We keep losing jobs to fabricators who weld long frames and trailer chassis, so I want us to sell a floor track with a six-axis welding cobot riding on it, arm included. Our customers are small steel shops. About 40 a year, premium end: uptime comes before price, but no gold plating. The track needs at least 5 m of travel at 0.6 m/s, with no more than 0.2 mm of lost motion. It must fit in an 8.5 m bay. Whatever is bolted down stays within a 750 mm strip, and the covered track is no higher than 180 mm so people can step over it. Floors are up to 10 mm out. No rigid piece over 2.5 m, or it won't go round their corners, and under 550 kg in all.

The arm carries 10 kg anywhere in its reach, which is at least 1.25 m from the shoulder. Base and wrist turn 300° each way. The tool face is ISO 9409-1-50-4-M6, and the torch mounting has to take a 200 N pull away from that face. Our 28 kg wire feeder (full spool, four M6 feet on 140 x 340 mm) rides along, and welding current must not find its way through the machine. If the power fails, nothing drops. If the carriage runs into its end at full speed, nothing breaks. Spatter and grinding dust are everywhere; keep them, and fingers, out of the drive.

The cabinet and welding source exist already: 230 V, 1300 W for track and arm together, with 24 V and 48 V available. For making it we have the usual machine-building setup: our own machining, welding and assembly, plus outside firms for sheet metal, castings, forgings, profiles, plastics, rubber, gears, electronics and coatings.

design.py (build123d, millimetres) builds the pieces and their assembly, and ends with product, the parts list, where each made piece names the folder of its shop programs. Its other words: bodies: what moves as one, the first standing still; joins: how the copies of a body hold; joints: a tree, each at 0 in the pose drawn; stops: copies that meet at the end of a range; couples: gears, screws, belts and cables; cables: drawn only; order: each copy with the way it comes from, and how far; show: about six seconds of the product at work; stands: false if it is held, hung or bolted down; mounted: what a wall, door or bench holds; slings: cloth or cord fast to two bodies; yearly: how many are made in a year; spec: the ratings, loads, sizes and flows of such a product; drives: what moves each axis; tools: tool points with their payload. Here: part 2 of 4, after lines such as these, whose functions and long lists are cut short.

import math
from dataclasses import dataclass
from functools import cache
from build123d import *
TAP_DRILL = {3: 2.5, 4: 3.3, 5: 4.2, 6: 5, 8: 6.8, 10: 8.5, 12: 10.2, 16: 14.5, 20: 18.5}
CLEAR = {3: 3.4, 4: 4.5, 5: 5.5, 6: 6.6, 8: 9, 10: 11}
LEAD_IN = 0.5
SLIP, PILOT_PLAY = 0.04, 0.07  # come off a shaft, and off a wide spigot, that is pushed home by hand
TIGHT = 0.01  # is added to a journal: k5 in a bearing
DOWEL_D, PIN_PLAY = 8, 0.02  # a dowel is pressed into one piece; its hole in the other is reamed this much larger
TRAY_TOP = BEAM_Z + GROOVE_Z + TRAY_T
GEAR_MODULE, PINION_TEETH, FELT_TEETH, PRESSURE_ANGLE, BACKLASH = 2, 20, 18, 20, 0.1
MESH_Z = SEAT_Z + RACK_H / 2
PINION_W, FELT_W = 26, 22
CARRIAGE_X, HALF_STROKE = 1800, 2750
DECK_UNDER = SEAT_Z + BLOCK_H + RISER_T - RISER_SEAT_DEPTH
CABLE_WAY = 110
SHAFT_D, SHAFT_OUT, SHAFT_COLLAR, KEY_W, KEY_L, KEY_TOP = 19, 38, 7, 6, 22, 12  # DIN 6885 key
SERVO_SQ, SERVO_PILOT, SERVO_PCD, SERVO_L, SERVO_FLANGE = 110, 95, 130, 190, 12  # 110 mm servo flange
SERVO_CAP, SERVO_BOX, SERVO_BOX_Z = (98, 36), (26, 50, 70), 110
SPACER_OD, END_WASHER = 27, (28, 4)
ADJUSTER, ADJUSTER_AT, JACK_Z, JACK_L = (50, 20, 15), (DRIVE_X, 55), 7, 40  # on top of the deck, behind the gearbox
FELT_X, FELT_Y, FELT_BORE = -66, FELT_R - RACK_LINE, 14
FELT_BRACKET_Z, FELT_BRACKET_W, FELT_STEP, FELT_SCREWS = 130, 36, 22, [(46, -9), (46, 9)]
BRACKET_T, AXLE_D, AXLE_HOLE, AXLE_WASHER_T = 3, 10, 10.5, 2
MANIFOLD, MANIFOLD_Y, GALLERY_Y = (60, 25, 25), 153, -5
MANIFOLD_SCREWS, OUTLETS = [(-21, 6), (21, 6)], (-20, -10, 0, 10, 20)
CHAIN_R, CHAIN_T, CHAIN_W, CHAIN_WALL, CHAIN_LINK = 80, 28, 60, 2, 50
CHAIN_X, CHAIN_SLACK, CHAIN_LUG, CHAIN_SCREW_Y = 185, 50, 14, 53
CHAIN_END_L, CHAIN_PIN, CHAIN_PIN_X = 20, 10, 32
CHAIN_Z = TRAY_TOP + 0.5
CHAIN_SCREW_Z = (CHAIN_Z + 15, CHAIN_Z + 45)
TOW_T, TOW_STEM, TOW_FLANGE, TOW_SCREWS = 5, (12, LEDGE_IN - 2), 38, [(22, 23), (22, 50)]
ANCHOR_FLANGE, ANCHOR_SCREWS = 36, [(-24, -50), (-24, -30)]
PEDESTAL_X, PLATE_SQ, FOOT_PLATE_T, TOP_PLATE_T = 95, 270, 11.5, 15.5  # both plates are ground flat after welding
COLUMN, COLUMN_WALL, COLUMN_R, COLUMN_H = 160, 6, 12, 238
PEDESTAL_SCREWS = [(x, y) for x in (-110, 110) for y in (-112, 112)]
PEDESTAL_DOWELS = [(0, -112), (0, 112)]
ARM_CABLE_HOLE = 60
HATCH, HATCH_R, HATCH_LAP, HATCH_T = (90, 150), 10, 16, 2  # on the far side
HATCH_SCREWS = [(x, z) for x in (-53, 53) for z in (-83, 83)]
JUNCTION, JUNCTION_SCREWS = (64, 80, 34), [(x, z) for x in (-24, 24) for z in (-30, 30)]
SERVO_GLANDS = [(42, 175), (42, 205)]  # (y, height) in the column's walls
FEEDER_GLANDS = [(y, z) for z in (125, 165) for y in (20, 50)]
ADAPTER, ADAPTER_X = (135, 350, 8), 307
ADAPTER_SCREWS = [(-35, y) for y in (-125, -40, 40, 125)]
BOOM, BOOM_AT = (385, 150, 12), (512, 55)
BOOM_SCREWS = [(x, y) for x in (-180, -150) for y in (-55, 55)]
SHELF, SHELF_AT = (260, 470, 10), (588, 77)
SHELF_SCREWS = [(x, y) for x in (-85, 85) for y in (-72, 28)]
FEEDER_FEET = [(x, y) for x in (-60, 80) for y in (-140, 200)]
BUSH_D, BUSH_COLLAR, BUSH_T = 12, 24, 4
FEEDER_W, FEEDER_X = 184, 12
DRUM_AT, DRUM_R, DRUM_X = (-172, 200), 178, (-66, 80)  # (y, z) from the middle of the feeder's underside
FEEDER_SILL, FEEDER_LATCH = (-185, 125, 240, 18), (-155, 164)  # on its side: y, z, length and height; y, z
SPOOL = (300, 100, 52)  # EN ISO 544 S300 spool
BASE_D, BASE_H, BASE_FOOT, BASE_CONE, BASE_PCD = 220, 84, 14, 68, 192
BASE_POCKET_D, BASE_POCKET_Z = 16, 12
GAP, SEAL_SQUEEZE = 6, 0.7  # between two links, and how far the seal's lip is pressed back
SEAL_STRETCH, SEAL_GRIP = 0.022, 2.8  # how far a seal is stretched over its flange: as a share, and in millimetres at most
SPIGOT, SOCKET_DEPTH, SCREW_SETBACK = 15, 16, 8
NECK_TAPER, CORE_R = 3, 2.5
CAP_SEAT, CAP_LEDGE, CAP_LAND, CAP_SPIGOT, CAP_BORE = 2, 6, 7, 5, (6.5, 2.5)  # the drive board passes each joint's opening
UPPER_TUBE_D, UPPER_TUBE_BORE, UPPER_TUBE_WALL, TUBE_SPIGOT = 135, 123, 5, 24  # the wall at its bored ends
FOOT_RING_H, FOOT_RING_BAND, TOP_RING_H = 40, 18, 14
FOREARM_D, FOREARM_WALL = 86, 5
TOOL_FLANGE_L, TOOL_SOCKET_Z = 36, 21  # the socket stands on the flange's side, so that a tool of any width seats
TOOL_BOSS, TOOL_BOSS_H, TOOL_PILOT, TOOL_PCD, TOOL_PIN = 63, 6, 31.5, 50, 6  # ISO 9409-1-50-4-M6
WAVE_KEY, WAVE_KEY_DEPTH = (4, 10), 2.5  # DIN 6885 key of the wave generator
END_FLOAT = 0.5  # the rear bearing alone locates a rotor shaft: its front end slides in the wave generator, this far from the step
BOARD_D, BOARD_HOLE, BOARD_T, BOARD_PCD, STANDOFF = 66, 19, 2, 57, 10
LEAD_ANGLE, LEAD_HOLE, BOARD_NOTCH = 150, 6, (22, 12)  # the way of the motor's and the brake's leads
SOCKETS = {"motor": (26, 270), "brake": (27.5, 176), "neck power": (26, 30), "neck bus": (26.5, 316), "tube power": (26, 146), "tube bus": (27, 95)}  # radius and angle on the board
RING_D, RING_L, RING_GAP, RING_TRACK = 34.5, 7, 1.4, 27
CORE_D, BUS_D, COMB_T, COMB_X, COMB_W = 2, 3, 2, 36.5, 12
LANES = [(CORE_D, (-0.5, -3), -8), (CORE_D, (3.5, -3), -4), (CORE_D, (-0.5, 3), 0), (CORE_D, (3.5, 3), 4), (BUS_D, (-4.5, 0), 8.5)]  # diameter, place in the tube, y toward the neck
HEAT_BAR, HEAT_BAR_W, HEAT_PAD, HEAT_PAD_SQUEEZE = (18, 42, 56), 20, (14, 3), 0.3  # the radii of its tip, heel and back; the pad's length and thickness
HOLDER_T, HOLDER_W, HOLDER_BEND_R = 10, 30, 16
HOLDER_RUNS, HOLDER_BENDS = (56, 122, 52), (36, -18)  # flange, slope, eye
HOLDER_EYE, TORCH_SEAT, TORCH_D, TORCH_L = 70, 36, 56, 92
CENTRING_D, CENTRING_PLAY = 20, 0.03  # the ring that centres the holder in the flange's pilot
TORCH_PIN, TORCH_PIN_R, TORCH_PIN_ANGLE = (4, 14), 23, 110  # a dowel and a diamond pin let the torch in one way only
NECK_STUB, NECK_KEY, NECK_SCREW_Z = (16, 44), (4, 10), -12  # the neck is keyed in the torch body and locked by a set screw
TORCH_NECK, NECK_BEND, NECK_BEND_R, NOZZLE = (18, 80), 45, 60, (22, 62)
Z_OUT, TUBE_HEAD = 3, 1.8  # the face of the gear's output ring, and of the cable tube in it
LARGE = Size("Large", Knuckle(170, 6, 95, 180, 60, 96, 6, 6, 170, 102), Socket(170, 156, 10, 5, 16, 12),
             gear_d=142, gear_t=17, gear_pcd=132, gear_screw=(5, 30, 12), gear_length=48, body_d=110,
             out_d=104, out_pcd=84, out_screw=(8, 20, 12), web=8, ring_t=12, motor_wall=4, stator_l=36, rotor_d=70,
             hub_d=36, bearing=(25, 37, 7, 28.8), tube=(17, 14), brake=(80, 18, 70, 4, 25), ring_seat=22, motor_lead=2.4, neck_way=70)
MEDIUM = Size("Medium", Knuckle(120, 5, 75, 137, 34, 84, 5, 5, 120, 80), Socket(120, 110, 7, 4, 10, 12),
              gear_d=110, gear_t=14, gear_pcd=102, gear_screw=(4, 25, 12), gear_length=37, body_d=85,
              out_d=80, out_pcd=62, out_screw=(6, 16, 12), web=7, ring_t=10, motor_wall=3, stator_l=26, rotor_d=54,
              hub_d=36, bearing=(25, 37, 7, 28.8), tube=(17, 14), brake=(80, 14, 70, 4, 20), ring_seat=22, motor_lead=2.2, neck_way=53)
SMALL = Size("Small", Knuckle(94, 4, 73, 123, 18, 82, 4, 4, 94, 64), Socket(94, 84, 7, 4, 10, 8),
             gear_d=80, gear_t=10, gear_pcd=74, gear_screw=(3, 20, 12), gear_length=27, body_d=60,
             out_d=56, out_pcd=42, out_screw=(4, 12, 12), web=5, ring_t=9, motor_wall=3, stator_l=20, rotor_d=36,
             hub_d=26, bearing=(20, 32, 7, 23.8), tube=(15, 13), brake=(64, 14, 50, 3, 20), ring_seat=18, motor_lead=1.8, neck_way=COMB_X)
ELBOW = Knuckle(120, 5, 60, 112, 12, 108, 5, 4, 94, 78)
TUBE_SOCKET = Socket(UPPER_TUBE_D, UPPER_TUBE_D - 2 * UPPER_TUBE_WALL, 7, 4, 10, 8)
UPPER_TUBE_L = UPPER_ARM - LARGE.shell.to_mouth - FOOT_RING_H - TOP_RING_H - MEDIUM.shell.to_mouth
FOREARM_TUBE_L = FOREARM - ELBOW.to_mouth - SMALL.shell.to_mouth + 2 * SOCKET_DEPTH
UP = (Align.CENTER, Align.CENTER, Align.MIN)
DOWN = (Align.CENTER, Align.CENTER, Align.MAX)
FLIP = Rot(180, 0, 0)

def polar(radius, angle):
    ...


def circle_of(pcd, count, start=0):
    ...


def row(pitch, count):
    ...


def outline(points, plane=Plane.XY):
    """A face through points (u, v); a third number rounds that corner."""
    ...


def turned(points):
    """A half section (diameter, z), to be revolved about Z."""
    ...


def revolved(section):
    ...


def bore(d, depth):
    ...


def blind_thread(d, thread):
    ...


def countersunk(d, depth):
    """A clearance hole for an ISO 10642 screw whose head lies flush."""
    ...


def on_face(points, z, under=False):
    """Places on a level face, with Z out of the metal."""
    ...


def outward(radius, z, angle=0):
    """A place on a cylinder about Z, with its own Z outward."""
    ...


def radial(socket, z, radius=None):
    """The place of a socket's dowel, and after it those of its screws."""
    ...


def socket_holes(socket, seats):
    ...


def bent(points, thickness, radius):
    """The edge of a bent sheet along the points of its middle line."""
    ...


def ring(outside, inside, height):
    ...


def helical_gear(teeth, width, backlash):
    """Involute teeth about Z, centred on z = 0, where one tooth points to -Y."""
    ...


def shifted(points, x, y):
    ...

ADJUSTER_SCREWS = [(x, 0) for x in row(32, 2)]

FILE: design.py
@cache
def make_servo_rotor():
    """Keyed shaft, magnets, brake disc and encoder disc."""
    shaft = SHAFT_D - 0.01
    section = [(0, -35), (shaft, -35), (shaft, -5), (20, -5), (20, 20.05), (56, 20.05), (56, 124.95), (20, 124.95), (20, 145), (80, 145), (80, 149),
               (20, 149), (20, SERVO_L + 8), (46, SERVO_L + 8), (46, SERVO_L + 10), (0, SERVO_L + 10)]
    with BuildPart() as rotor:
        revolve(turned(section), Axis.Z)
        with Locations((0, 0, -34)):
            Box(KEY_TOP, KEY_W - 0.02, 24, align=(Align.MIN, Align.CENTER, Align.MIN))
    return rotor.part


@cache
def make_servo_cap():
    d, height = SERVO_CAP
    with BuildPart() as cap:
        revolve(turned([(d - 6, 0), (d, 0), (d - 4, height, 9), (0, height), (0, height - 3), (d - 10, height - 3, 6)]), Axis.Z)
    return cap.part


def both_ends(end, length):
    """A tube's section from that of its lower end, which runs from the bore to the outside."""
    return end + [(d, length - z) for d, z in reversed(end)]


SPACER_ID = SHAFT_D + 0.1
SPACER_SECTION = both_ends([(SPACER_ID, LEAD_IN), (SPACER_ID + 2 * LEAD_IN, 0), (SPACER_OD - 2 * LEAD_IN, 0), (SPACER_OD, LEAD_IN)], SHAFT_OUT - SHAFT_COLLAR - PINION_W)


@cache
def make_pinion_spacer():
    return revolved(SPACER_SECTION)


@cache
def make_end_washer():
    return ring(END_WASHER[0], CLEAR[6], END_WASHER[1])


JACK_SEAT = Pos(0, ADJUSTER[1] / 2, JACK_Z) * Rot(-90, 0, 0)


@cache
def make_adjuster():
    with BuildPart() as block:
        Box(*ADJUSTER, align=UP)
        with Locations(on_face(ADJUSTER_SCREWS, ADJUSTER[2])):
            countersunk(6, ADJUSTER[2])
        with Locations(JACK_SEAT):
            bore(6, ADJUSTER[1])
    return block.part


# ======== Lubrication


@cache
def make_felt_wheel():
    with BuildPart() as wheel:
        add(helical_gear(FELT_TEETH, FELT_W, 2 * BACKLASH))
        Hole(FELT_BORE / 2)
    return wheel.part


AXLE_HEAD_Z = MESH_Z - FELT_W / 2 - 0.2 - FELT_BRACKET_Z  # Z counts from the bracket's underside
AXLE_THREAD, AXLE_BORE, AXLE_TAP, AXLE_PORT_Z = 9.5, (TAP_DRILL[5], 26), 6, MESH_Z - FELT_BRACKET_Z
AXLE_PORT = Pos(FELT_BORE / 2, 0, AXLE_PORT_Z) * Rot(0, 90, 0)
AXLE_SECTION = [(0, AXLE_HEAD_Z - 3), (19, AXLE_HEAD_Z - 3), (20, AXLE_HEAD_Z - 2.5), (20, AXLE_HEAD_Z), (FELT_BORE - 0.1, AXLE_HEAD_Z),
                (FELT_BORE - 0.1, -AXLE_WASHER_T), (AXLE_D, -AXLE_WASHER_T), (AXLE_D, AXLE_THREAD - 0.8), (AXLE_D - 1.6, AXLE_THREAD), (0, AXLE_THREAD)]


@cache
def make_felt_axle():
    with BuildPart() as axle:
        revolve(turned(AXLE_SECTION), Axis.Z)
        with Locations((0, 0, AXLE_THREAD)):
            bore(5, AXLE_TAP)
            bore(*AXLE_BORE)
        with Locations(AXLE_PORT):
            bore(2, FELT_BORE)
    return axle.part


FELT_RISE = DECK_UNDER - FELT_BRACKET_Z
FELT_BRACKET_LINE = [(-14, BRACKET_T / 2), (FELT_STEP, BRACKET_T / 2), (FELT_STEP, FELT_RISE - BRACKET_T / 2), (56, FELT_RISE - BRACKET_T / 2)]


@cache
def make_felt_bracket():
    with BuildPart() as bracket:
        extrude(Plane.XZ * bent(FELT_BRACKET_LINE, BRACKET_T, BRACKET_T), FELT_BRACKET_W / 2, both=True)
        Hole(AXLE_HOLE / 2)
        with Locations(FELT_SCREWS):
            Hole(CLEAR[5] / 2)
    return bracket.part


GALLERY_ENDS = [Pos(side * MANIFOLD[0] / 2, GALLERY_Y, 0) * Rot(0, side * 90, 0) for side in (-1, 1)]
OUTLET_SEATS = [Pos(x, -MANIFOLD[1] / 2, 0) * Rot(90, 0, 0) for x in OUTLETS]
INLET_SEAT = Pos(0, MANIFOLD[1] / 2, 0) * Rot(-90, 0, 0)
INLET_DEPTH, PORT_THREAD, OUTLET_THREAD = MANIFOLD[1] / 2 - GALLERY_Y, 8, 5.5


@cache
def make_manifold():
    with BuildPart() as manifold:
        Box(*MANIFOLD)
        with Locations(MANIFOLD_SCREWS):
            Hole(CLEAR[5] / 2)
        with Locations(GALLERY_ENDS):
            bore(6, PORT_THREAD)
            bore(TAP_DRILL[6], MANIFOLD[0] / 2)
        with Locations(OUTLET_SEATS):
            blind_thread(5, OUTLET_THREAD)
        with Locations(INLET_SEAT):
            bore(6, PORT_THREAD)
            bore(TAP_DRILL[6], INLET_DEPTH)
    return manifold.part


# ======== Cable chain

CHAIN_LOOP_X = CHAIN_X + CHAIN_SLACK + (HALF_STROKE + CARRIAGE_X) / 2
CHAIN_ENDS = ((CHAIN_X, -1), (CARRIAGE_X + CHAIN_X, 1))  # fixed, moving


def chain_band(thickness, z):
    with BuildSketch() as band:
        with Locations((CHAIN_LOOP_X, 0)):
            Circle(CHAIN_R + thickness / 2)
            Circle(CHAIN_R - thickness / 2, mode=Mode.SUBTRACT)
            Rectangle(2 * CHAIN_R, 4 * CHAIN_R, align=(Align.MAX, Align.CENTER), mode=Mode.SUBTRACT)
        for x, side in CHAIN_ENDS:
            with Locations((x + CHAIN_END_L, side * CHAIN_R)):
                Rectangle(CHAIN_LOOP_X - x - CHAIN_END_L, thickness, align=(Align.MIN, Align.CENTER))
    return Plane.XY.offset(z) * band.sketch


@cache
def make_chain():
    links = [Pos(CHAIN_LOOP_X - (k + 0.5) * CHAIN_LINK, side * CHAIN_R) for x, side in CHAIN_ENDS for k in range(int((CHAIN_LOOP_X - x) / CHAIN_LINK) - 1)]
    links += [Pos(CHAIN_LOOP_X, 0) * Rot(0, 0, angle) * Pos(0, -CHAIN_R) for angle in range(18, 180, 36)]
    with BuildPart() as chain:
        extrude(chain_band(CHAIN_T, CHAIN_Z), CHAIN_W, dir=(0, 0, 1))
        extrude(chain_band(CHAIN_T - 2 * CHAIN_WALL, CHAIN_Z + CHAIN_WALL), CHAIN_W - 2 * CHAIN_WALL, dir=(0, 0, 1), mode=Mode.SUBTRACT)
        with Locations([Pos(0, 0, CHAIN_Z + CHAIN_W / 2) * link for link in links]):  # the gaps between the cross bars
            Box(0.6 * CHAIN_LINK, CHAIN_T + 10, CHAIN_W - 2 * CHAIN_WALL, mode=Mode.SUBTRACT)
        with Locations([(x + CHAIN_PIN_X, side * CHAIN_R) for x, side in CHAIN_ENDS]):
            Hole(CHAIN_PIN / 2 + 0.05)
    return chain.part


CHAIN_LUG_W = CHAIN_R - CHAIN_T / 2 - CHAIN_SCREW_Y + 8
CHAIN_END_SEATS = [Pos(0, CHAIN_SCREW_Y - CHAIN_R, z - CHAIN_Z - CHAIN_W / 2) * Rot(0, -90, 0) for z in CHAIN_SCREW_Z]


@cache
def make_chain_end():
    """A sleeve with a lug, and two tongues whose pins sit in the last link. Its strain-relief comb is left out."""
    along, inside = (Align.MIN, Align.CENTER, Align.CENTER), CHAIN_W - 2 * CHAIN_WALL
    with BuildPart() as end:
        Box(CHAIN_END_L, CHAIN_T, CHAIN_W, align=along)
        Box(CHAIN_PIN_X + CHAIN_PIN, 2 * CHAIN_PIN, inside - 0.1, align=along)
        with Locations((CHAIN_PIN_X, 0, 0)):
            Cylinder(CHAIN_PIN / 2, CHAIN_W)
        Box(2 * CHAIN_PIN_X, CHAIN_T - 2 * CHAIN_WALL, inside - 2 * CHAIN_WALL, align=along, mode=Mode.SUBTRACT)
        with Locations((0, -(CHAIN_T + CHAIN_LUG_W) / 2, 0)):
            Box(CHAIN_LUG, CHAIN_LUG_W, CHAIN_W, align=along)
        with Locations(CHAIN_END_SEATS):
            bore(5, CHAIN_LUG)
    return end.part


@cache
def make_cable_clamp():
    """Holds the cables where they lie still on the tray. Its rubber insert is left out."""
    along = (Align.MIN, Align.CENTER, Align.CENTER)
    with BuildPart() as clamp:
        Box(CHAIN_END_L, CHAIN_T, CHAIN_W, align=along)
        Box(CHAIN_END_L, CHAIN_T - 2 * CHAIN_WALL, CHAIN_W - 4 * CHAIN_WALL, align=along, mode=Mode.SUBTRACT)
        with Locations((0, -(CHAIN_T + CHAIN_LUG_W) / 2, 0)):
            Box(CHAIN_LUG, CHAIN_LUG_W, CHAIN_W, align=along)
        with Locations(CHAIN_END_SEATS):
            bore(5, CHAIN_LUG)
    return clamp.part


TOW_LINE = [(TOW_FLANGE, DECK_UNDER - TOW_T / 2), (-TOW_T / 2, DECK_UNDER - TOW_T / 2), (-TOW_T / 2, CHAIN_Z + 4)]


@cache
def make_tow_bracket():
    """X counts from the face that its screws bear on; it passes between the beams' ledges as the deck comes down."""
    with BuildPart() as bracket:
        extrude(Plane.XZ.offset(-TOW_STEM[0]) * bent(TOW_LINE, TOW_T, TOW_T), TOW_STEM[1] - TOW_STEM[0], dir=(0, 1, 0))
        with Locations([Pos(0, CHAIN_SCREW_Y, z) * Rot(0, 90, 0) for z in CHAIN_SCREW_Z]):
            bore(CLEAR[5], TOW_T)
        with Locations(on_face(TOW_SCREWS, DECK_UNDER)):
            bore(5, TOW_T)
    return bracket.part


ANCHOR_LINE = [(-ANCHOR_FLANGE, TRAY_TOP + BRACKET_T / 2), (-BRACKET_T / 2, TRAY_TOP + BRACKET_T / 2), (-BRACKET_T / 2, CHAIN_Z + CHAIN_W)]
ANCHOR_Y = (-66, -20)


@cache
def make_chain_anchor():
    with BuildPart() as bracket:
        extrude(Plane.XZ.offset(-ANCHOR_Y[0]) * bent(ANCHOR_LINE, BRACKET_T, BRACKET_T), ANCHOR_Y[1] - ANCHOR_Y[0], dir=(0, 1, 0))
        with Locations([Pos(0, -CHAIN_SCREW_Y, z) * Rot(0, 90, 0) for z in CHAIN_SCREW_Z]):
            bore(CLEAR[5], BRACKET_T)
        with Locations(on_face(ANCHOR_SCREWS, TRAY_TOP + BRACKET_T)):
            bore(CLEAR[5], BRACKET_T)
    return bracket.part


# ======== Pedestal

BASE_SCREWS, BASE_DOWELS = circle_of(BASE_PCD, 4, 45), circle_of(BASE_PCD, 2)
HATCH_SEAT = Pos(0, COLUMN / 2, COLUMN_H / 2) * Rot(-90, 0, 0)
GLAND_SEATS = {d: [Pos(side * COLUMN / 2, y, z) * Rot(0, side * 90, 0) for side, spots in walls for y, z in spots]
               for d, walls in ((16, [(-1, SERVO_GLANDS[:1]), (1, FEEDER_GLANDS)]), (20, [(-1, SERVO_GLANDS[1:])]))}


@cache
def make_pedestal_foot():
    with BuildPart() as plate:
        with BuildSketch():
            RectangleRounded(PLATE_SQ, PLATE_SQ, 12)
            RectangleRounded(CABLE_WAY, CABLE_WAY, 15, mode=Mode.SUBTRACT)
        extrude(amount=FOOT_PLATE_T)
        with Locations(PEDESTAL_SCREWS):
            Hole(CLEAR[10] / 2)
        with Locations(PEDESTAL_DOWELS):
            Hole((DOWEL_D + 0.05) / 2)
    return plate.part


@cache
def make_column():
    with BuildPart() as column:
        with BuildSketch():
            RectangleRounded(COLUMN, COLUMN, COLUMN_R)
            RectangleRounded(COLUMN - 2 * COLUMN_WALL, COLUMN - 2 * COLUMN_WALL, COLUMN_R - COLUMN_WALL, mode=Mode.SUBTRACT)
        extrude(amount=COLUMN_H)
        with BuildSketch(Plane(HATCH_SEAT)):
            RectangleRounded(*HATCH, HATCH_R)
        extrude(amount=-COLUMN_WALL, mode=Mode.SUBTRACT)
        with Locations([HATCH_SEAT * Pos(*p) for p in HATCH_SCREWS]):
            bore(4, COLUMN_WALL)
        for d, seats in GLAND_SEATS.items():
            with Locations(seats):
                bore(d, COLUMN_WALL)
    return column.part


@cache
def make_pedestal_top():
    with BuildPart() as plate:
        with BuildSketch():
            RectangleRounded(PLATE_SQ, PLATE_SQ, 12)
            Circle(ARM_CABLE_HOLE / 2, mode=Mode.SUBTRACT)
        extrude(amount=TOP_PLATE_T)
        with Locations(BASE_SCREWS):
            Hole(4)
        with Locations(BASE_DOWELS):
            Hole(DOWEL_D / 2)
    return plate.part


@cache
def make_hatch():
    with BuildPart() as hatch:
        with BuildSketch():
            RectangleRounded(HATCH[0] + 2 * HATCH_LAP, HATCH[1] + 2 * HATCH_LAP, 8)
            with Locations(HATCH_SCREWS + JUNCTION_SCREWS):
                Circle(CLEAR[4] / 2, mode=Mode.SUBTRACT)
        extrude(amount=HATCH_T)
    return hatch.part


@cache
def make_junction_box():
    with BuildPart() as box:
        with BuildSketch():
            RectangleRounded(*JUNCTION[:2], 5)
        extrude(amount=-JUNCTION[2])
        chamfer(box.edges().group_by(Axis.Z)[0], 2)
        with Locations(JUNCTION_SCREWS):
            bore(4, 10)
    return box.part


# ======== Feeder and its shelf

BOOM_ON_ADAPTER = shifted(BOOM_SCREWS, BOOM_AT[0] - ADAPTER_X, BOOM_AT[1])
SHELF_ON_BOOM = shifted(SHELF_SCREWS, SHELF_AT[0] - BOOM_AT[0], SHELF_AT[1] - BOOM_AT[1])


@cache
def make_adapter():
    with BuildPart() as plate:
        with BuildSketch():
            RectangleRounded(*ADAPTER[:2], 8)
        extrude(amount=ADAPTER[2])
        with Locations(ADAPTER_SCREWS):
            Hole(CLEAR[8] / 2)
        with Locations(BOOM_ON_ADAPTER):
            Hole(4)
    return plate.part


@cache
def make_boom():
    with BuildPart() as boom:
        with BuildSketch():
            RectangleRounded(*BOOM[:2], 8)
            with Locations((20, 0)):
                SlotOverall(280, 56, mode=Mode.SUBTRACT)
        extrude(amount=BOOM[2])
        with Locations(on_face(BOOM_SCREWS, BOOM[2])):
            countersunk(8, BOOM[2])
        with Locations(SHELF_ON_BOOM):
            Hole(4)
    return boom.part


@cache
def make_shelf():
    with BuildPart() as shelf:
        with BuildSketch():
            RectangleRounded(*SHELF[:2], 16)
            with Locations(FEEDER_FEET):
                Circle((BUSH_D + 0.4) / 2, mode=Mode.SUBTRACT)
        extrude(amount=SHELF[2])
        with Locations(on_face(SHELF_SCREWS, SHELF[2])):
            countersunk(8, SHELF[2])
    return shelf.part


BUSH_SECTION = [(CLEAR[6], -4.5), (BUSH_D - 1, -4.5), (BUSH_D, -4), (BUSH_D, 0), (BUSH_COLLAR, 0), (BUSH_COLLAR, BUSH_T), (CLEAR[6], BUSH_T)]


@cache
def make_bush():
    return revolved(BUSH_SECTION)


def about_spool(points):
    """A half section (x, radius) about the spool's axis."""
    return outline(points, Plane((0, *DRUM_AT), (1, 0, 0), (0, -1, 0)))


SPOOL_AXIS = Axis((0, *DRUM_AT), (1, 0, 0))


@cache
def make_feeder_case():
    side = [(-172, 0, 8), (245, 0, 8), (262, 150, 30), (225, 232, 30), (-180, 232, 110), (-318, 150, 30), (-322, 92, 10), (-172, 72)]
    door = [(-150, 12, 8), (60, 12, 8), (60, 108, 8), (-150, 108, 8)]
    scoop = [(-285, 150, 6), (190, 150, 10), (170, 205, 10), (-185, 205, 60)]
    left = Plane.YZ.offset(FEEDER_X - FEEDER_W / 2)
    with BuildPart() as case:
        extrude(outline(side, left), FEEDER_W, dir=(1, 0, 0))
        chamfer(case.faces().filter_by(Axis.X).edges(), 5)
        for recess in (door, scoop):
            extrude(outline(recess, left), 4, dir=(1, 0, 0), mode=Mode.SUBTRACT)
        with BuildSketch(left), Locations(FEEDER_SILL[:2]):
            SlotOverall(*FEEDER_SILL[2:])
        extrude(amount=-6, taper=30)
        with Locations(left.location * Pos(*FEEDER_LATCH)):
            Cylinder(12, 12)
        with Locations([left.location * Pos(y, 60) for y in range(95, 215, 16)]):  # vents
            Box(6, 80, 8, mode=Mode.SUBTRACT)
        with Locations(Pos(FEEDER_X, 245, 100) * Rot(-90, 0, 0)):  # Euro torch connector
            Cylinder(24, 34, align=UP)
        with BuildLine(Plane.XZ.offset(-62)) as handle:
            FilletPolyline((-62, 230), (-62, 322), (52, 322), radius=30)
        with BuildSketch(Plane.XY.offset(230)):
            with Locations((-62, 62)):
                Circle(13)
        sweep(path=handle.line)
        revolve(about_spool([(DRUM_X[0], 0), (DRUM_X[0], DRUM_R), (DRUM_X[1], DRUM_R), (DRUM_X[1], 0)]), SPOOL_AXIS, mode=Mode.SUBTRACT)
        with Locations(on_face(FEEDER_FEET, 0, under=True)):
            bore(6, 15)
    return case.part


@cache
def make_spool_cover():
    x0, x1, r, hub = *DRUM_X, DRUM_R, SPOOL[2] / 2
    skin = [(x0, 0), (x0, 70), (x0 + 5, 78), (x0 + 5, r - 26), (x0, r - 20), (x0, r, 8), (x0 + 26, r, 3), (x0 + 30, r - 9), (x0 + 62, r - 9), (x0 + 66, r, 3), (x1, r, 14), (x1, 0)]
    left, right = x0 + 13, x0 + 13 + SPOOL[1]
    room = [(left, hub), (left, hub + 12), (x0 + 9, hub + 12), (x0 + 9, r - 14), (x1 - 5, r - 14), (x1 - 5, hub + 12), (right, hub + 12), (right, hub)]
    with BuildPart() as cover:
        revolve(about_spool(skin), SPOOL_AXIS)
        revolve(about_spool(room), SPOOL_AXIS, mode=Mode.SUBTRACT)
        with Locations(Pos(x0, *DRUM_AT) * Rot(-15, 0, 0) * Pos(0, 0, 122)):  # sight window
            Box(20, 130, 40, mode=Mode.SUBTRACT)
    return cover.part


@cache
def make_spool():
    x0, (d, width, hub) = DRUM_X[0] + 13, SPOOL
    section = [(x0, hub / 2), (x0, d / 2), (x0 + 4, d / 2), (x0 + 4, d / 2 - 8), (x0 + width - 4, d / 2 - 8), (x0 + width - 4, d / 2), (x0 + width, d / 2), (x0 + width, hub / 2)]
    with BuildPart() as spool:
        revolve(about_spool(section), SPOOL_AXIS)
    return spool.part


# ======== Arm: housings


def mouth(shell):
    """The middle of a neck's mouth, with Z into the neck and X toward the front face."""
    return Pos(shell.to_mouth, 0, -shell.to_neck) * Rot(0, -90, 0)


def neck_screws(shell, socket):
    radius = shell.neck_d / 2 - NECK_TAPER * SCREW_SETBACK / shell.to_mouth - 0.35  # the heads lie under the tapered skin
    return [mouth(shell) * place for place in radial(socket, SCREW_SETBACK, radius)]


def barrel(shell, wall, start, floor):
    """The half section of a barrel from start to floor, wall inside its skin."""
    centre_r = shell.d / 2 - shell.corner
    centre_z = math.sqrt(shell.corner**2 - (shell.cap_d / 2 + 1 - centre_r) ** 2) - shell.length
    radius = shell.corner - wall
    end = (centre_r + math.sqrt(radius**2 - (floor - centre_z) ** 2), floor)
    with BuildSketch() as sketch:
        with BuildLine():
            Polyline(end, (0, floor), (0, start), (centre_r + radius, start), (centre_r + radius, centre_z))
            RadiusArc((centre_r + radius, centre_z), end, radius)
        make_face()
        if wall:
            fillet(sketch.vertices().group_by(Axis.Y)[-1].sort_by(Axis.X)[-1], CORE_R)
    return Plane.XZ * sketch.sketch


@cache
def knuckle_skin(shell, stock=0):
    """Barrel and neck, blended; stock lengthens the front face and the mouth."""
    neck = [(0, -stock), (shell.neck_d + 2 * NECK_TAPER * stock / shell.to_mouth, -stock), (shell.neck_d - 2 * NECK_TAPER, shell.to_mouth), (0, shell.to_mouth)]
    with BuildPart() as skin:
        add(revolved(neck).moved(mouth(shell)))
        revolve(barrel(shell, 0, stock, -shell.length).rotate(Axis.Z, 180), Axis.Z)
        fillet([edge for edge in skin.edges() if edge.geom_type == GeomType.BSPLINE], shell.blend)
    return skin.part


def cap_opening(shell):
    return shell.cap_d - 2 * CAP_LAND


def cap_screws(shell):
    return circle_of(shell.cap_d - CAP_LAND, 3, 60)


def ring_pocket(shell, throat, ring_end):
    """The part of a wide neck's hollow that lies beside the thick ring, rounded against it."""
    with BuildPart() as pocket:
        with Locations(mouth(shell)):
            Cylinder(throat / 2, shell.to_mouth, align=UP)
        with Locations(Rot(0, 0, 180)):
            bore(shell.d, 2 * shell.to_neck)
        fillet(pocket.edges().filter_by(GeomType.BSPLINE), CORE_R)
        split(bisect_by=Plane.XY.offset(ring_end), keep=Keep.TOP)
    return pocket.part


@cache
def knuckle_room(shell, socket, ring_end):
    """What the core leaves hollow behind the thick ring at the front."""
    throat = socket.bore - 5
    with BuildPart() as room:
        with Locations(mouth(shell)):
            Cylinder(throat / 2, shell.to_mouth, align=UP)
        if throat / 2 - shell.to_neck > ring_end + CORE_R:
            split(bisect_by=Plane.XY.offset(ring_end), keep=Keep.BOTTOM)
            add(ring_pocket(shell, throat, ring_end))
        else:
            bore(shell.d, -ring_end)
        revolve(barrel(shell, shell.wall, ring_end, CAP_SEAT + CAP_LEDGE - shell.length).rotate(Axis.Z, 180), Axis.Z)
    return room.part


def seat(diameter, depth):
    """A bore with a lead-in, cut along -Z."""
    bore(diameter, depth)
    Cone(diameter / 2, diameter / 2 + LEAD_IN, LEAD_IN, align=DOWN, mode=Mode.SUBTRACT)


@cache
def knuckle(shell, socket, ring_end):
    """A housing with its neck and its cap seat machined."""
    with BuildPart() as housing:
        add(knuckle_skin(shell))
        add(knuckle_room(shell, socket, ring_end), mode=Mode.SUBTRACT)
        with Locations(mouth(shell) * FLIP):
            seat(socket.bore, SOCKET_DEPTH)
        socket_holes(socket, neck_screws(shell, socket))
        with Locations(Pos(0, 0, -shell.length) * FLIP):
            bore(shell.cap_d, CAP_SEAT)
            bore(cap_opening(shell), CAP_SEAT + CAP_LEDGE + 1)
        with Locations(on_face(cap_screws(shell), CAP_SEAT - shell.length, under=True)):
            bore(3, CAP_LEDGE + 1)
    return housing.part


def gear_screws(j):
    return circle_of(j.gear_pcd, j.gear_screw[2], 180 / j.gear_screw[2])


def joint_housing(j):
    with BuildPart() as housing:
        add(knuckle(j.shell, j.socket, j.z_shoulder - j.ring_t))
        seat(j.gear_d, -j.z_shoulder)
        bore(j.shoulder_d, j.ring_t - j.z_shoulder)
        with Locations(on_face(gear_screws(j), j.z_shoulder)):
            bore(j.gear_screw[0], j.ring_t)
        with Locations((*j.case_pin_at, j.z_shoulder)):
            bore(j.pin[0] + PIN_PLAY, j.ring_t)
    return housing.part


ELBOW_RING_END, ELBOW_THROAT = -SOCKET_DEPTH - 5, MEDIUM.socket.bore - 5


@cache
def make_elbow_housing():
    with BuildPart() as housing:
        add(knuckle(ELBOW, SMALL.socket, ELBOW_RING_END))
        seat(MEDIUM.socket.bore, SOCKET_DEPTH)
        bore(ELBOW_THROAT, -ELBOW_RING_END)
        socket_holes(MEDIUM.socket, radial(MEDIUM.socket, -SCREW_SETBACK))
    return housing.part


def cap_section(shell):
    """Z counts outward from the cap's seat."""
    rim, top, spigot = shell.cap_d - 0.3, CAP_SEAT + shell.crown, cap_opening(shell) - 0.2
    brow = rim - 6 * shell.crown
    return [(0, top - 2.5), (min(spigot - 4, brow), top - 2.5), (spigot - 4, 0), (spigot - 4, -CAP_SPIGOT), (spigot - 2 * LEAD_IN, -CAP_SPIGOT),
            (spigot, LEAD_IN - CAP_SPIGOT), (spigot, 0), (rim, 0), (rim, CAP_SEAT), (brow, top, 7 * shell.crown), (0, top)]


def cap(shell):
    with BuildPart() as cover:
        revolve(turned(cap_section(shell)), Axis.Z)
        with Locations(on_face(cap_screws(shell), CAP_BORE[1])):
            bore(CLEAR[3], CAP_BORE[1])
            Cylinder(CAP_BORE[0] / 2, shell.crown, align=UP, mode=Mode.SUBTRACT)
    return cover.part

# ======== Arm: the turned pieces of a joint. Sections are (diameter, z).


def spigot_section(socket, z, length=SPIGOT, way=1):
    """From a shoulder at z along a spigot, round its end and to its bore."""
    d, end = socket.bore - PILOT_PLAY, z + way * length
    return [(d, z), (d, end - way * LEAD_IN), (d - 2 * LEAD_IN, end), (socket.bore - 2 * socket.spigot_wall, end)]


def spigot_threads(socket, z):
    """The screws' threads, and the hole that the dowel is pressed into."""
    with Locations(radial(socket, z, socket.bore / 2)):
        bore(socket.screw, socket.spigot_wall + 1)


def out_screws(j):
    return circle_of(j.out_pcd, j.out_screw[2])


def output_flange_section(j):
    hole, cup, floor = j.tube[1] + 2, j.socket.bore - 2 * j.socket.spigot_wall, Z_OUT + j.web
    return [(hole, Z_OUT), (j.out_d, Z_OUT), (j.out_d, 1 + LEAD_IN), (j.out_d + 2 * LEAD_IN, 1), (j.collar_d, 1), (j.collar_d, GAP),
            *spigot_section(j.socket, GAP), (cup, floor), (hole + 4, floor), (hole, floor - 2)]


def output_flange(j):
    with BuildPart() as flange:
        revolve(turned(output_flange_section(j)), Axis.Z)
        with Locations(out_screws(j)):
            Hole(CLEAR[j.out_screw[0]] / 2)
        with Locations(j.out_pin_at):
            Hole(j.pin[2] / 2)
        spigot_threads(j.socket, GAP + SCREW_SETBACK)
    return flange.part


def brake_screws(j):
    return circle_of(j.brake[2], 3, 60)


def motor_housing_section(j):
    lip, flange = j.bearing[1] - 3, j.gear_d - PILOT_PLAY
    return [(j.body_d + 2 * LEAD_IN, j.z_flange), (flange, j.z_flange), (flange, j.z_shoulder + LEAD_IN), (flange - 2 * LEAD_IN, j.z_shoulder), (j.motor_d, j.z_shoulder),
            (j.motor_d, j.z_brake + 1), (j.motor_d - 2, j.z_brake), (j.bearing[1] + 2 * LEAD_IN, j.z_brake), (j.bearing[1], j.z_brake + LEAD_IN), (j.bearing[1], j.z_bearing),
            (lip, j.z_bearing), (lip, j.z_wall), (j.body_d - 3, j.z_wall), (j.body_d - 3, j.z_stator), (j.body_d, j.z_stator), (j.body_d, j.z_flange - LEAD_IN)]


HEAT_BAR_ANGLE = -SOCKETS["motor"][1]  # the board lies face down
HEAT_BAR_SCREWS = [((HEAT_BAR[1] + HEAT_BAR[2]) / 2, y) for y in row(HEAT_BAR_W / 2, 2)]
HEAT_BAR_H = LARGE.z_brake - LARGE.z_board - HEAT_PAD[1] + HEAT_PAD_SQUEEZE
HEAT_BAR_STEP = LARGE.brake[1] + 0.5
HEAT_BAR_SEAT = Rot(0, 0, HEAT_BAR_ANGLE) * Pos(0, 0, LARGE.z_brake) * FLIP


def heat_bar_threads(j):
    return [HEAT_BAR_SEAT * Pos(*p) for p in HEAT_BAR_SCREWS if j is LARGE]


def motor_housing(j):
    with BuildPart() as housing:
        revolve(turned(motor_housing_section(j)), Axis.Z)
        with Locations(on_face(gear_screws(j), j.z_flange)):
            bore(CLEAR[j.gear_screw[0]], j.z_flange - j.z_shoulder)
        with Locations(on_face(brake_screws(j), j.z_wall)):
            bore(j.brake[3], j.z_wall - j.z_brake)
        with Locations((*j.lead_at, j.z_wall)):
            bore(LEAD_HOLE, j.z_wall - j.z_brake)
        with Locations((*j.case_pin_at, j.z_flange)):
            bore(j.pin[0] + PIN_PLAY, j.z_flange - j.z_shoulder)
        for spot in heat_bar_threads(j):
            with Locations(spot):
                bore(3, j.z_wall - j.z_brake)
    return housing.part


@cache
def make_heat_bar():
    """Stands on the motor housing and reaches over the brake; X is the distance from the joint's axis."""
    tip, heel, back = HEAT_BAR
    with BuildPart() as bar:
        with Locations((tip, 0, 0)):
            Box(back - tip, HEAT_BAR_W, HEAT_BAR_H, align=(Align.MIN, Align.CENTER, Align.MIN))
            Box(heel - tip, HEAT_BAR_W, HEAT_BAR_STEP, align=(Align.MIN, Align.CENTER, Align.MIN), mode=Mode.SUBTRACT)
        with Locations(HEAT_BAR_SCREWS):
            Hole(CLEAR[3] / 2)
    return bar.part


@cache
def make_heat_pad():
    with BuildPart() as pad:
        Box(HEAT_PAD[0], HEAT_BAR_W, HEAT_PAD[1], align=(Align.MIN, Align.CENTER, Align.MIN))
    return pad.part


def shaft_steps(j):
    """Each diameter and where it ends: wave generator, rotor, shoulder, bearing, brake hub, encoder ring."""
    journal = j.bearing[0]
    return [(j.hub_d - SLIP, -j.gear_length - 6), (j.hub_d - 2 - SLIP, j.z_stator + 1), (journal + 2.5, j.z_bearing), (journal + TIGHT, j.z_brake + 0.2),
            (journal - 1 - SLIP, j.z_posts - 0.5), (j.ring_seat - SLIP, j.z_posts - 5.5)]


def rotor_shaft_section(j):
    front, hole, points = j.z_flange - 2 - END_FLOAT, j.tube[0] + 1, []
    start = front - LEAD_IN
    steps = shaft_steps(j)
    for (d, end), (next_d, _) in zip(steps, steps[1:] + [(hole, None)]):
        points += [(d, start), (d, end + 0.3)] + [(d - 0.6, end)] * (d - next_d > 1.5)
        start = end
    return [(hole, front), (j.hub_d - 2 * LEAD_IN, front), *points, (hole, start)]


def wave_key_seat(j):
    return outward(j.hub_d / 2 - WAVE_KEY_DEPTH, WAVE_KEY[1] / 2 - 2 - j.gear_length)


def rotor_shaft(j):
    """A key drives the wave generator, and the brake disc floats on two flats."""
    z_flats = shaft_steps(j)[3][1]
    with BuildPart() as shaft:
        revolve(turned(rotor_shaft_section(j)), Axis.Z)
        with BuildSketch(Plane(wave_key_seat(j))):
            SlotOverall(*WAVE_KEY[::-1])
        extrude(amount=WAVE_KEY[0], mode=Mode.SUBTRACT)
        with Locations((0, 0, z_flats)), PolarLocations(j.flats / 2, 2):
            Box(j.hub_d, j.hub_d, z_flats - j.z_board, align=(Align.MIN, Align.CENTER, Align.MAX), mode=Mode.SUBTRACT)
    return shaft.part


TUBE_MOUTH = 0.4


def cable_tube_section(j):
    outside, inside = j.tube
    end, seat_end = j.z_plugs - STANDOFF + 1, j.z_flange + 2
    return [(inside + 1, TUBE_HEAD), (outside + 6, TUBE_HEAD), (outside + 6, 0), (outside + 1 - SLIP, 0), (outside + 1 - SLIP, seat_end + LEAD_IN),
            (outside - SLIP, seat_end), (outside - SLIP, end + 0.3), (outside - 0.6, end), (inside + 2 * TUBE_MOUTH, end), (inside, end + TUBE_MOUTH), (inside, TUBE_HEAD - 0.5)]


@cache
def make_lead_comb():
    """Each lead is pressed through a narrow slot into its hole, so that pull and twist end here and not at the plugs."""
    near, far = LANES[-1][1][0] - 4, COMB_X + 4
    half = [(far, COMB_W, 1), (COMB_X - 4, COMB_W, 1), (COMB_X - 4, COMB_W / 2, 1), (near, COMB_W / 2, 1)]
    with BuildPart() as comb:
        with BuildSketch():
            add(outline(half + [(x, -y, r) for x, y, r in reversed(half)]))
            with Locations(BOARD_POSTS[0]):
                Circle(CLEAR[3] / 2, mode=Mode.SUBTRACT)
            for d, lane, y in LANES:
                with Locations(Pos(*lane) * Rot(0, 0, math.copysign(90, lane[1]) if lane[1] else 180), Pos(COMB_X, y)):
                    Circle(d / 2, mode=Mode.SUBTRACT)
                    Rectangle(COMB_W, 0.8 * d, align=(Align.MIN, Align.CENTER), mode=Mode.SUBTRACT)
        extrude(amount=COMB_T)
    return comb.part


# ======== Arm: the bought pieces of a joint


def roller_track(j, d):
    """The V of the crossed roller bearing, from the front to the back."""
    middle = (j.z_gear + j.z_flange) / 2 + 1
    return [(d, middle + 2.5), (d + 5, middle), (d, middle - 2.5)]


def flexspline_d(j):
    return j.body_d - 14


@cache
def gear_case(j):
    flange, body, race, back = j.gear_d - SLIP, j.body_d - SLIP, j.out_d + 0.02, -j.gear_length
    section = [(race, j.z_gear), (flange, j.z_gear), (flange, j.z_flange), (body, j.z_flange), (body, back), (j.hub_d + 8.06, back), (j.hub_d + 8.06, back + 2),
               (flexspline_d(j) + 0.3, back + 2), (flexspline_d(j) + 0.3, j.z_flange + 1.95), (race, j.z_flange + 1.95), *roller_track(j, race)[::-1]]
    with BuildPart() as case:
        revolve(turned(section), Axis.Z)
        with Locations(gear_screws(j)):
            Hole(CLEAR[j.gear_screw[0]] / 2)
        with Locations(j.case_pin_at):
            Hole(j.pin[2] / 2)  # H7
    return case.part


def out_thread(j):
    return j.out_screw[1] - j.web + 2.5


@cache
def gear_output(j):
    """The bearing's inner ring with the flexspline."""
    race, cup, back, tube = j.out_d - SLIP, flexspline_d(j), 2.5 - j.gear_length, j.tube[0]
    section = [(tube + 6.2, Z_OUT), (race, Z_OUT), *roller_track(j, race), (race, j.z_flange + 2), (cup, j.z_flange + 2), (cup, back), (cup - 1.6, back),
               (cup - 1.6, j.z_flange + 2), (tube + 1, j.z_flange + 2), (tube + 1, 0), (tube + 6.2, 0)]
    with BuildPart() as output:
        revolve(turned(section), Axis.Z)
        with Locations(on_face(out_screws(j), Z_OUT)):
            bore(j.out_screw[0], out_thread(j))
        with Locations((*j.out_pin_at, Z_OUT)):
            bore(j.pin[0] + PIN_PLAY, j.web + 1)
    return output.part


@cache
def wave_generator(j):
    """The unit's own two input bearings locate it; they are drawn as plain faces."""
    cam, hub, back, front = flexspline_d(j) - 1.8, j.hub_d + 8, -j.gear_length, j.z_flange - 2
    section = [(j.hub_d, back), (hub, back), (hub, back + 2.05), (cam, back + 2.05), (cam, j.z_flange), (hub, j.z_flange), (hub, j.z_flange + 1.95),
               (j.hub_d - 4, j.z_flange + 1.95), (j.hub_d - 4, front), (j.hub_d, front)]
    with BuildPart() as wave:
        revolve(turned(section), Axis.Z)
        with Locations((0, 0, back)):
            Box(j.hub_d / 2 + WAVE_KEY[0] - WAVE_KEY_DEPTH + 0.3, WAVE_KEY[0], front - back, align=(Align.MIN, Align.CENTER, Align.MIN), mode=Mode.SUBTRACT)
    return wave.part


@cache
def stator(j):
    """Laminations with twelve wound teeth."""
    with BuildPart() as part:
        with Locations((0, 0, j.z_stator)):
            Cylinder((j.body_d - SLIP) / 2, j.stator_l, align=UP)
        Hole((j.rotor_d + 1) / 2)
        with Locations((0, 0, j.z_stator)), PolarLocations(j.rotor_d / 2, 12, 15):
            Box((j.body_d - j.rotor_d) / 2 - 4, 1.5, j.stator_l, align=(Align.MIN, Align.CENTER, Align.MIN), mode=Mode.SUBTRACT)
    return part.part


@cache
def rotor(j):
    return revolved([(j.hub_d - 2, j.z_stator + 3), (j.rotor_d, j.z_stator + 3), (j.rotor_d, -j.gear_length - 6), (j.hub_d - 2, -j.gear_length - 6)])


BOARD_POSTS = circle_of(BOARD_PCD, 3)


@cache
def brake_body(j):
    """Pressure plate, armature, springs and coil."""
    hole, chamber = j.bearing[0] + 6, j.brake[2] - 8
    section = [(hole, j.z_brake), (j.brake[0], j.z_brake), (j.brake[0], j.z_posts), (hole, j.z_posts), (hole, j.z_brake - 4.6),
               (chamber, j.z_brake - 4.6), (chamber, j.z_brake - 2.4), (hole, j.z_brake - 2.4)]
    with BuildPart() as body:
        revolve(turned(section), Axis.Z)
        for d, spots in ((CLEAR[j.brake[3]], brake_screws(j)), (LEAD_HOLE, [j.lead_at])):
            with Locations(on_face(spots, j.z_brake)):
                bore(d, j.brake[1])
        with Locations(on_face(BOARD_POSTS, j.z_posts, under=True)):
            bore(3, 7)
    return body.part


@cache
def brake_disc(j):
    """Its hub slides on the shaft's flats, so that the springs press it on the pressure plate and not on the bearing."""
    hub, disc, front = j.bearing[0] + 2.5, j.brake[2] - 9, j.z_brake - 0.3
    with BuildPart() as part:
        revolve(turned([(0, front), (hub, front), (hub, j.z_brake - 2.5), (disc, j.z_brake - 2.5), (disc, j.z_brake - 4.5), (hub, j.z_brake - 4.5), (hub, j.z_posts), (0, j.z_posts)]), Axis.Z)
        with BuildSketch(Plane.XY.offset(j.z_posts)):
            Circle((j.bearing[0] - 1) / 2)
            Rectangle(j.flats + 2 * SLIP, hub, mode=Mode.INTERSECT)
        extrude(amount=j.brake[1], mode=Mode.SUBTRACT)
    return part.part


def ring_screws(j):
    """The set screws of the motor's and the output's ring: where each thread starts, and the diameter that it bears on."""
    heights = (j.z_posts - 3, j.z_plugs - RING_GAP - RING_L / 2)
    return [(outward(RING_D / 2, z, LEAD_ANGLE), d) for z, d in zip(heights, (j.ring_seat, j.tube[0]))]


def encoder_ring(section, screw):
    with BuildPart() as hub:
        revolve(turned(section), Axis.Z)
        with Locations(screw[0]):
            bore(3, RING_D / 2)
    return hub.part


@cache
def motor_ring(j):
    front, end, face, hole = j.z_posts - 0.5, j.z_posts - 5.5, j.z_board + RING_GAP, j.tube[0] + 2
    return encoder_ring([(j.ring_seat, front), (RING_D, front), (RING_D, face), (hole, face), (hole, end), (j.ring_seat, end)], ring_screws(j)[0])


@cache
def output_ring(j):
    face = j.z_plugs - RING_GAP
    return encoder_ring([(j.tube[0], face), (RING_D, face), (RING_D, face - RING_L), (j.tube[0], face - RING_L)], ring_screws(j)[1])


@cache
def seal(j):
    inside, outside = j.collar_d - min(SEAL_STRETCH * j.collar_d, SEAL_GRIP), j.shell.d - 0.6
    return revolved([(inside, 1), (outside - 2, 1), (outside - 1.4, -SEAL_SQUEEZE), (outside, -SEAL_SQUEEZE), (outside, GAP), (inside, GAP)])


@cache
def cable_bush(j):
    """Lines the output flange's hole; its collar is shut in between that flange and the cable tube."""
    inside, collar, top = j.tube[1], j.tube[0] + 5, Z_OUT + j.web + 1
    return revolved([(inside, TUBE_HEAD), (collar, TUBE_HEAD), (collar, Z_OUT - 0.05), (inside + 1.9, Z_OUT - 0.05), (inside + 1.9, top), (inside + 0.8, top), (inside, top - 1)])


@cache
def bearing_inner(j):
    return ring(j.bearing[3], j.bearing[0], j.bearing[2])


@cache
def bearing_outer(j):
    return ring(j.bearing[1], j.bearing[3] + 0.1, j.bearing[2])


@cache
def make_drive_board():
    with BuildPart() as board:
        with BuildSketch():
            Circle(BOARD_D / 2)
            with PolarLocations(BOARD_NOTCH[0] + BOARD_D / 2, 1, -LEAD_ANGLE):
                RectangleRounded(BOARD_D, BOARD_NOTCH[1], 1, mode=Mode.SUBTRACT)
        extrude(amount=BOARD_T)
        Hole(BOARD_HOLE / 2)
        with Locations(BOARD_POSTS):
            Hole(1.6)
    return board.part


# ======== Arm: the made pieces of each size of joint


@cache
def make_large_housing():
    return joint_housing(LARGE)


@cache
def make_large_cap():
    return cap(LARGE.shell)


@cache
def make_large_output_flange():
    return output_flange(LARGE)


@cache
def make_large_motor_housing():
    return motor_housing(LARGE)


@cache
def make_large_rotor_shaft():
    return rotor_shaft(LARGE)


@cache
def make_large_cable_tube():
    return revolved(cable_tube_section(LARGE))


@cache
def make_medium_housing():
    return joint_housing(MEDIUM)


@cache
def make_medium_cap():
    return cap(MEDIUM.shell)


@cache
def make_medium_output_flange():
    return output_flange(MEDIUM)


@cache
def make_medium_motor_housing():
    return motor_housing(MEDIUM)


@cache
def make_medium_rotor_shaft():
    return rotor_shaft(MEDIUM)


@cache
def make_medium_cable_tube():
    return revolved(cable_tube_section(MEDIUM))


@cache
def make_small_housing():
    return joint_housing(SMALL)


@cache
def make_small_cap():
    return cap(SMALL.shell)


@cache
def make_small_output_flange():
    return output_flange(SMALL)


@cache
def make_small_motor_housing():
    return motor_housing(SMALL)


@cache
def make_small_rotor_shaft():
    return rotor_shaft(SMALL)


@cache
def make_small_cable_tube():
    return revolved(cable_tube_section(SMALL))


@cache
def make_elbow_cap():
    return cap(ELBOW)


# ======== Arm: base, tubes and tool flange


def socket_section(socket, z, way=1):
    """From the mouth at z to the floor of a socket."""
    return [(socket.bore + 2 * LEAD_IN, z), (socket.bore, z + way * LEAD_IN), (socket.bore, z + way * SOCKET_DEPTH)]


BASE_BORE, BASE_PIN_DEPTH = 150, 10
BASE_SECTION = [(BASE_BORE, 0), (BASE_D - 1, 0), (BASE_D, 0.5), (BASE_D, BASE_FOOT, 10), (LARGE.shell.d, BASE_CONE - 4, 30), (LARGE.shell.d, BASE_H),
                *socket_section(LARGE.socket, BASE_H, -1), (BASE_BORE, BASE_H - SOCKET_DEPTH)]


@cache
def make_arm_base():
    with BuildPart() as base:
        revolve(turned(BASE_SECTION), Axis.Z)
        with BuildSketch(Plane.XY.offset(BASE_POCKET_Z)):
            with PolarLocations(BASE_PCD / 2 + BASE_POCKET_D, 4, 45):
                SlotCenterToCenter(2 * BASE_POCKET_D, BASE_POCKET_D)
        extrude(amount=BASE_H, mode=Mode.SUBTRACT)
        with Locations(on_face(BASE_SCREWS, BASE_POCKET_Z)):
            bore(CLEAR[8], BASE_POCKET_Z)
        with Locations(on_face(BASE_DOWELS, 0, under=True)):
            bore(DOWEL_D + 0.05, BASE_PIN_DEPTH)
        socket_holes(LARGE.socket, radial(LARGE.socket, BASE_H - SCREW_SETBACK))
    return base.part


TUBE_SCREW_Z = 14
RING_BORE = TUBE_SOCKET.bore - 2 * TUBE_SOCKET.spigot_wall
FOOT_RING_SECTION = [(RING_BORE, FOOT_RING_H - 12), (LARGE.socket.bore - 2 * LARGE.socket.spigot_wall, 8), *spigot_section(LARGE.socket, 0, way=-1)[::-1],
                     (LARGE.shell.d - 1, 0), (LARGE.shell.d, 0.5), (LARGE.shell.d, FOOT_RING_BAND, 8), (UPPER_TUBE_D, FOOT_RING_H - 6, 10), (UPPER_TUBE_D, FOOT_RING_H),
                     *spigot_section(TUBE_SOCKET, FOOT_RING_H, TUBE_SPIGOT)]
TOP_RING_SECTION = [(RING_BORE, -4), *spigot_section(TUBE_SOCKET, 0, TUBE_SPIGOT, -1)[::-1], (UPPER_TUBE_D, 0), (UPPER_TUBE_D, 4, 6), (MEDIUM.shell.d, TOP_RING_H),
                    *spigot_section(MEDIUM.socket, TOP_RING_H), (MEDIUM.socket.bore - 2 * MEDIUM.socket.spigot_wall, 6)]


@cache
def make_foot_ring():
    with BuildPart() as part:
        revolve(turned(FOOT_RING_SECTION), Axis.Z)
        spigot_threads(LARGE.socket, -SCREW_SETBACK)
        spigot_threads(TUBE_SOCKET, FOOT_RING_H + TUBE_SCREW_Z)
    return part.part


@cache
def make_top_ring():
    with BuildPart() as part:
        revolve(turned(TOP_RING_SECTION), Axis.Z)
        spigot_threads(TUBE_SOCKET, -TUBE_SCREW_Z)
        spigot_threads(MEDIUM.socket, TOP_RING_H + SCREW_SETBACK)
    return part.part


UPPER_TUBE_SCREWS = [radial(TUBE_SOCKET, z) for z in (TUBE_SCREW_Z, UPPER_TUBE_L - TUBE_SCREW_Z)]
UPPER_TUBE_SECTION = both_ends([(UPPER_TUBE_BORE, TUBE_SPIGOT + 1), (TUBE_SOCKET.bore, TUBE_SPIGOT + 1), (TUBE_SOCKET.bore, LEAD_IN),
                                (TUBE_SOCKET.bore + 2 * LEAD_IN, 0), (UPPER_TUBE_D, 0)], UPPER_TUBE_L)


@cache
def make_upper_arm_tube():
    with BuildPart() as tube:
        revolve(turned(UPPER_TUBE_SECTION), Axis.Z)
        for seats in UPPER_TUBE_SCREWS:
            socket_holes(TUBE_SOCKET, seats)
    return tube.part


FOREARM_SEAT = SMALL.socket.bore - PILOT_PLAY
FOREARM_SECTION = both_ends([(FOREARM_D - 2 * FOREARM_WALL, 0), (FOREARM_SEAT - 2 * LEAD_IN, 0), (FOREARM_SEAT, LEAD_IN),
                             (FOREARM_SEAT, SOCKET_DEPTH + 0.5), (FOREARM_D, SOCKET_DEPTH + 0.5)], FOREARM_TUBE_L)
FOREARM_SCREW_Z = (SOCKET_DEPTH - SCREW_SETBACK, FOREARM_TUBE_L - SOCKET_DEPTH + SCREW_SETBACK)


@cache
def make_forearm_tube():
    with BuildPart() as tube:
        revolve(turned(FOREARM_SECTION), Axis.Z)
        for z in FOREARM_SCREW_Z:
            spigot_threads(SMALL.socket, z)
    return tube.part


TOOL_SCREWS, TOOL_PIN_AT, TOOL_WALL = circle_of(TOOL_PCD, 4, 45), (-TOOL_PCD / 2, 0), 11
TOOL_SOCKET_SEAT, TOOL_SIDE_WALL = outward(SMALL.shell.d / 2, TOOL_SOCKET_Z, 180), (SMALL.shell.d - SMALL.socket.bore) / 2 + 1
TOOL_FLANGE_SECTION = [(0, TOOL_FLANGE_L - TOOL_WALL), (SMALL.socket.bore - 2, TOOL_FLANGE_L - TOOL_WALL), (SMALL.socket.bore - 2, SOCKET_DEPTH), *socket_section(SMALL.socket, 0)[::-1],
                       (SMALL.shell.d, 0), (SMALL.shell.d, TOOL_FLANGE_L - TOOL_BOSS_H, 3), (TOOL_BOSS, TOOL_FLANGE_L - TOOL_BOSS_H), (TOOL_BOSS, TOOL_FLANGE_L - LEAD_IN), (TOOL_BOSS - 2 * LEAD_IN, TOOL_FLANGE_L),
                       (TOOL_PILOT + 2 * LEAD_IN, TOOL_FLANGE_L), (TOOL_PILOT, TOOL_FLANGE_L - LEAD_IN), (TOOL_PILOT, TOOL_FLANGE_L - TOOL_BOSS_H), (0, TOOL_FLANGE_L - TOOL_BOSS_H)]


@cache
def make_tool_flange():
    with BuildPart() as flange:
        revolve(turned(TOOL_FLANGE_SECTION), Axis.Z)
        with Locations(on_face(TOOL_SCREWS, TOOL_FLANGE_L)):
            bore(6, TOOL_WALL)
        with Locations((*TOOL_PIN_AT, TOOL_FLANGE_L)):
            bore(TOOL_PIN, TOOL_WALL)
        with Locations(TOOL_SOCKET_SEAT):
            bore(6, TOOL_SIDE_WALL + 1)
        socket_holes(SMALL.socket, radial(SMALL.socket, SCREW_SETBACK))
    return flange.part


@cache
def make_tool_socket():
    return revolved([(0, -TOOL_SIDE_WALL), (6, -TOOL_SIDE_WALL), (6, 0), (10, 0), (10, 3), (8, 3), (8, 9), (5, 9), (5, 4), (0, 4)])


# ======== Torch; the holder's Z counts outward from the tool flange


HOLDER_LINE = [(0, HOLDER_T / 2)]
for run, slope in zip(HOLDER_RUNS, (0, HOLDER_BENDS[0], sum(HOLDER_BENDS))):
    HOLDER_LINE += shifted([polar(run, slope)], *HOLDER_LINE[-1])
EYE_SEAT = Pos(HOLDER_LINE[-1][0], 0, HOLDER_LINE[-1][1]) * Rot(0, -sum(HOLDER_BENDS), 0) * Pos(0, 0, -HOLDER_T / 2)
TORCH_PINS = [polar(TORCH_PIN_R, side * TORCH_PIN_ANGLE) for side in (-1, 1)]
TORCH_DIAMOND = (*TORCH_PIN, TORCH_PIN[0])  # straight, as the torch and its nut shut it in


@cache
def make_torch_holder():
    with BuildPart() as holder:
        extrude(Plane.XZ * bent(HOLDER_LINE, HOLDER_T, HOLDER_BEND_R), HOLDER_W / 2, both=True)
        Cylinder(TOOL_BOSS / 2, HOLDER_T, align=UP)
        with Locations(EYE_SEAT):
            Cylinder(HOLDER_EYE / 2, HOLDER_T, align=UP)
            Cylinder((TORCH_SEAT + 0.4) / 2, HOLDER_T, align=UP, mode=Mode.SUBTRACT)
            with Locations(on_face(TORCH_PINS, HOLDER_T)):
                bore(TORCH_PIN[0], HOLDER_T)
        for d, spots in ((CLEAR[6], TOOL_SCREWS), (TOOL_PIN + PIN_PLAY, [TOOL_PIN_AT]), (CENTRING_D, [(0, 0)])):
            with Locations(on_face(spots, HOLDER_T)):
                bore(d, HOLDER_T)
    return holder.part


CENTRING_SPIGOT, CENTRING_SHANK, CENTRING_BORE = TOOL_PILOT - CENTRING_PLAY, CENTRING_D + 0.05, 12
CENTRING_SECTION = [(CENTRING_BORE, 1 - TOOL_BOSS_H), (CENTRING_SPIGOT - 2 * LEAD_IN, 1 - TOOL_BOSS_H), (CENTRING_SPIGOT, 1 + LEAD_IN - TOOL_BOSS_H), (CENTRING_SPIGOT, 0),
                    (CENTRING_SHANK, 0), (CENTRING_SHANK, HOLDER_T - 1 - LEAD_IN), (CENTRING_SHANK - 2 * LEAD_IN, HOLDER_T - 1), (CENTRING_BORE, HOLDER_T - 1)]


@cache
def make_centring_ring():
    """Pressed into the holder; its spigot enters the 31.5 H7 pilot of the ISO 9409-1 flange."""
    return revolved(CENTRING_SECTION)


TORCH_STUB, TORCH_PIN_OUT = HOLDER_T + 14, 5
NECK_SCREW_SEAT = outward(TORCH_D / 2, NECK_SCREW_Z)


@cache
def make_torch_body():
    """Insulated body; the hose pack that plugs into its top belongs to the welding set."""
    section = [(0, -TORCH_L + 16), (30, -TORCH_L + 16), (30, -TORCH_L), (46, -TORCH_L, 3), (46, -TORCH_L + 24), (TORCH_D, -TORCH_L + 32, 4), (TORCH_D, -44), (TORCH_D - 3, -43),
               (TORCH_D - 3, -39), (TORCH_D, -38), (TORCH_D, 0, 2), (TORCH_SEAT, 0), (TORCH_SEAT, TORCH_STUB), (0, TORCH_STUB)]
    with BuildPart() as body:
        revolve(turned(section), Axis.Z)
        with Locations((0, 0, TORCH_STUB)):
            bore(NECK_STUB[0], NECK_STUB[1] + 1)
            Box(NECK_STUB[0] / 2 + 3.3, NECK_KEY[0], NECK_KEY[1] + 1, align=(Align.MIN, Align.CENTER, Align.MAX), mode=Mode.SUBTRACT)
        with Locations(on_face(TORCH_PINS, 0)):
            bore(TORCH_PIN[0] + PIN_PLAY, TORCH_PIN_OUT + 1)
        with Locations(NECK_SCREW_SEAT):
            bore(6, TORCH_D / 2)
    return body.part


@cache
def make_torch_nut():
    with BuildPart() as part:
        revolve(turned([(TORCH_SEAT, 0), (TORCH_D + 4, 0), (TORCH_D + 4, 6, 2), (TORCH_D - 8, 12), (TORCH_SEAT, 12)]), Axis.Z)
        Box(2 * TORCH_D, 55, 24, mode=Mode.INTERSECT)  # flats for a spanner
    return part.part


NOZZLE_SEAT = Pos(-NECK_BEND_R, 0, TORCH_NECK[1]) * Rot(0, -NECK_BEND, 0) * Pos(NECK_BEND_R, 0, 0)
